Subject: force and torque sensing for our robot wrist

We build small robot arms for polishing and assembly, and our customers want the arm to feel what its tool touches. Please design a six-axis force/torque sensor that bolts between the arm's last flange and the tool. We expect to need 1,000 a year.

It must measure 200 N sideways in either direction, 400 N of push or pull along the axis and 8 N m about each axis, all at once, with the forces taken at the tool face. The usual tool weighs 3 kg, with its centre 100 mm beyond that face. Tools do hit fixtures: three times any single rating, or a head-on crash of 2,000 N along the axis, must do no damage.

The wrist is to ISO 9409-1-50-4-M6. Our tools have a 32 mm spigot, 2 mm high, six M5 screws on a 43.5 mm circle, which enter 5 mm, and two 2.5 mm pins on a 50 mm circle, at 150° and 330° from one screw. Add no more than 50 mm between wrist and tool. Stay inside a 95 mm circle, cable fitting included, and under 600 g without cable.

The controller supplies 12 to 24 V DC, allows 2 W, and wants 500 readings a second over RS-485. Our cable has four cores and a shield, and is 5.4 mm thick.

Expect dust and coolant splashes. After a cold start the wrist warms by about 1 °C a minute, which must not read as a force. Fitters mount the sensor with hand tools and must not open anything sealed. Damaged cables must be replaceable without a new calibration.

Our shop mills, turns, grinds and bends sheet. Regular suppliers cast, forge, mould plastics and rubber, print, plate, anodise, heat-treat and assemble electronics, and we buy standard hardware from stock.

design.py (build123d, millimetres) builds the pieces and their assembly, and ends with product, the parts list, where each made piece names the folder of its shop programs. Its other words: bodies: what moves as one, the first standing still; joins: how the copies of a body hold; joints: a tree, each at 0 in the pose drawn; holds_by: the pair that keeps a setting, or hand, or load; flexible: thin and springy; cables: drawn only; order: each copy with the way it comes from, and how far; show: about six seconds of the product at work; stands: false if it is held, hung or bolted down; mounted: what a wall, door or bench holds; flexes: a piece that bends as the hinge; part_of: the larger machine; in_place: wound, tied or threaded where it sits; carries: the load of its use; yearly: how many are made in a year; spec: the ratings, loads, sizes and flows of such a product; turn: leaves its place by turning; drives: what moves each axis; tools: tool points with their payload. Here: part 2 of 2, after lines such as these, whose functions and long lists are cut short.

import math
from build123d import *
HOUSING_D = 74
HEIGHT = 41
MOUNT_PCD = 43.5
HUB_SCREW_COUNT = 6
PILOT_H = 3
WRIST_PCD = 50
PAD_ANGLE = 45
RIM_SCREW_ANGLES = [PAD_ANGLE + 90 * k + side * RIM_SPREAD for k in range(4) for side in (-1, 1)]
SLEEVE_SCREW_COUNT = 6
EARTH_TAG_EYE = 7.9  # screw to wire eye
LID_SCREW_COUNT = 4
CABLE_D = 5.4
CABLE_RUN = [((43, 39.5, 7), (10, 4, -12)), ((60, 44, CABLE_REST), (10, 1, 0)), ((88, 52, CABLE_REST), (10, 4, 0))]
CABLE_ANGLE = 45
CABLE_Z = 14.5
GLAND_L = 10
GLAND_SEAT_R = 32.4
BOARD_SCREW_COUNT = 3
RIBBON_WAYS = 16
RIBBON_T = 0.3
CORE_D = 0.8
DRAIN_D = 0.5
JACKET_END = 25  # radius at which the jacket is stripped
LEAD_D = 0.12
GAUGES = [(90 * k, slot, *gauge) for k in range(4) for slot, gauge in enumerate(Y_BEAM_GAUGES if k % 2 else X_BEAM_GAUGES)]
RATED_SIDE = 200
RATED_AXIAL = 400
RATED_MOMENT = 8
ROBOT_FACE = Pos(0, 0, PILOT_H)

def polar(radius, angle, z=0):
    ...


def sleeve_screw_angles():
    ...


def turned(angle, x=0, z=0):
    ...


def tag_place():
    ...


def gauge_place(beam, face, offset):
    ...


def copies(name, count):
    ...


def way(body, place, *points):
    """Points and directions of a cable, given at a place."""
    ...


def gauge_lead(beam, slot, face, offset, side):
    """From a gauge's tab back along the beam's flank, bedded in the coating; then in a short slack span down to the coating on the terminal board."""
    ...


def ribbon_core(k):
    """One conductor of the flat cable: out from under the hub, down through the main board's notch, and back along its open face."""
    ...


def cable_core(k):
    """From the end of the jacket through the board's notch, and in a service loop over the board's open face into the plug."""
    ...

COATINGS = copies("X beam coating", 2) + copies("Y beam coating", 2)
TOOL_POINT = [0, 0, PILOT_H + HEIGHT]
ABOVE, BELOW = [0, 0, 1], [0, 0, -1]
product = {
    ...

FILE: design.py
    # Screws and gland go in with medium thread locker, the overload pins with retaining compound. Rim screws 2.4 N m, sleeve screws 1 N m.
    # Hub screws 2.1 N m: 3.6 kN each once settled, which holds the 35 N m of the twist stop by friction; the two dowels have no play, and bear 100 N m more.
    # The flat cable is latched in the terminal board on the bench, and hangs through the sleeve; its other end is latched from below, in the open, before the lid goes on.
    # The supply cable is pushed through the slack gland and out of the open underside; there its cores are latched in the plug and its shield is soldered to the tag.
    #   Cable and breather are changed through the lid, which leaves the flange, the elastic body and the calibration as they are.
    # On the robot: unhook the band, draw the six sleeve screws, bolt the base to the wrist, set the shut sensor on the base's dowel, and put screws and band back.
    "order": [
        {"group": "transducer", "steps": [
            {"put": ["Elastic body-1"]},
            *[{"put": [pin], "from": polar(1, PAD_ANGLE + 90 * k), "travel": 20} for k, pin in enumerate(copies("Overload pin", 4))],
            *[{"put": [gauge], "path": [tuple(gauge_place(beam, face, offset).z_axis.direction * 2), (0, 0, -12 if face == 180 else 12)]}
              for gauge, (beam, _, face, offset, _) in zip(copies("Strain gauge", len(GAUGES)), GAUGES)],
            {"group": "terminals", "steps": [{"put": ["Terminal board-1"]}, {"put": ["Ribbon socket-2"], "from": BELOW, "travel": 5}]},
            {"put": ["Board film-1"], "from": BELOW, "travel": 10},
            {"put": ["@terminals"], "from": BELOW, "travel": 10},
            {"put": [*COATINGS, "Terminal coating-1"], "in_place": "poured"}]},
        {"group": "flange", "steps": [{"put": ["Tool flange-1"]}, {"put": copies("Hub dowel", 2), "from": BELOW, "travel": 10}]},
        {"group": "electronics", "steps": [{"put": ["Main board-1"]}, {"put": ["Ribbon socket-1", "Cable socket-1"], "from": BELOW, "travel": 5}]},
        {"group": "lid", "steps": [{"put": ["Lid-1"]}, {"put": ["Breather-1"], "from": ABOVE, "travel": 5}]},
        {"group": "sensor", "steps": [
            {"put": ["Sleeve-1"]},
            {"put": copies("Rim dowel", 2), "from": ABOVE, "travel": 25},
            {"put": ["Cable gland-1", "Gland insert-1", "Gland washer-1"], "from": polar(1, CABLE_ANGLE), "travel": 15},
            {"put": ["Earth tag-1"], "from": BELOW, "travel": 10},
            {"put": ["Earth screw-1"], "from": BELOW, "travel": 15},
            {"put": ["@transducer"], "from": ABOVE, "travel": 30},
            {"put": copies("Rim screw", len(RIM_SCREW_ANGLES)), "from": ABOVE, "travel": 30},
            {"put": ["Hub O-ring-1", "Gap seal-1"], "from": ABOVE, "travel": 15},
            {"put": ["@flange"], "from": ABOVE, "travel": 20},
            {"put": copies("Hub screw", HUB_SCREW_COUNT), "from": ABOVE, "travel": 22},  # holding the flange itself
            {"put": ["@electronics"], "from": BELOW, "travel": 10},
            {"put": copies("Board screw", BOARD_SCREW_COUNT), "from": BELOW, "travel": 15},
            {"put": ["Cable plug-1"], "path": [polar(-3.5, CABLE_ANGLE), (0, 0, -10)]},
            {"put": ["Lid O-ring-1"], "from": BELOW, "travel": 5},
            {"put": ["@lid"], "from": BELOW, "travel": 10},
            {"put": copies("Lid screw", LID_SCREW_COUNT), "from": BELOW, "travel": 10}]},
        {"put": ["Base-1"]},
        {"put": ["Base dowel-1"], "from": ABOVE, "travel": 15},
        {"put": ["@sensor"], "from": ABOVE, "travel": 15},
        *[{"put": [screw], "from": polar(1, angle), "travel": 12} for screw, angle in zip(copies("Sleeve screw", SLEEVE_SCREW_COUNT), sleeve_screw_angles())],
        {"put": ["Band-1"], "in_place": "wound"},
    ],
    # Supply: 12 to 24 V DC from the robot's controller, 0.08 A at most, on two cores of the cable; fuse 0.25 A, reverse and surge diodes on the main board.
    # Rails: 6 V, 0.12 A, from the step-down converter; from it 5 V, 0.04 A, for the bridges, the converters' analogue side and the temperature sensor,
    #   and 3.3 V, 0.08 A, for the microcontroller, the memory and the RS-485 driver, whose pair is the cable's other two cores.
    # Each gauge has two leads to the terminal board, which closes the six bridges. The flat cable takes each bridge to its own 24-bit converter,
    #   and the temperature sensor to the microcontroller. The shield ends on the earth tag. There is no motor, brake, encoder, fan or stop button.
    "cables": [
        {"name": "supply and RS-485 cable, 4 cores, shielded", "d": CABLE_D, "finish": "black rubber", "through":
            way("base", turned(CABLE_ANGLE, z=CABLE_Z), ((JACKET_END, 0, 0), (1, 0, 0)), ((GLAND_SEAT_R + GLAND_L, 0, 0), (1, 0, 0))) + way("base", ROBOT_FACE, *CABLE_RUN)},
        *[{"name": name, "d": CORE_D, "finish": f"{colour} plastic", "through": cable_core(k)}
          for k, (name, colour) in enumerate((("24 V", "red"), ("0 V", "black"), ("RS-485 A", "green"), ("RS-485 B", "white")))],
        {"name": "shield drain wire", "d": DRAIN_D, "finish": "tinned", "through":
            way("base", turned(CABLE_ANGLE, z=CABLE_Z), ((JACKET_END, 0, CABLE_D / 2 - DRAIN_D), (-1, 0, 0))) + way("base", tag_place(), ((EARTH_TAG_EYE, 0, 0), (0, 0, 1)))},
        *[{"name": f"flat cable, way {k + 1}", "d": RIBBON_T, "finish": "white plastic", "through": ribbon_core(k)} for k in range(RIBBON_WAYS)],
        *[{"name": "enamelled gauge lead", "d": LEAD_D, "finish": "copper", "through": gauge_lead(beam, slot, face, offset, side)}
          for beam, slot, face, offset, _ in GAUGES for side in (-1, 1)],
    ],
    "spec": {
        "size": [HOUSING_D, HOUSING_D, PILOT_H + HEIGHT],
        "grams": 540,
        "volts": 24, "watts": 2,  # at most
        "mates": [["Tool flange-1", f"PCD {MOUNT_PCD}"], ["Base-1", f"PCD {WRIST_PCD}"]],
        "loads": [*[{"on": "Tool flange-1", "newtons": newtons, "way": along, "at": TOOL_POINT}
                    for newtons, along in ((RATED_SIDE, [1, 0, 0]), (RATED_SIDE, [0, 1, 0]), (RATED_AXIAL, [0, 0, 1]), (RATED_AXIAL, [0, 0, -1]))],
                  {"joint": "flexure", "newton_metres": RATED_MOMENT}],
    },
    "carries": [{"on": ["Tool flange-1"], "newtons": RATED_AXIAL}],
    "stands": False, "mounted": ["Base-1"],
    "tools": [{"on": "Tool flange-1", "at": TOOL_POINT, "payload_kg": 3}],
}
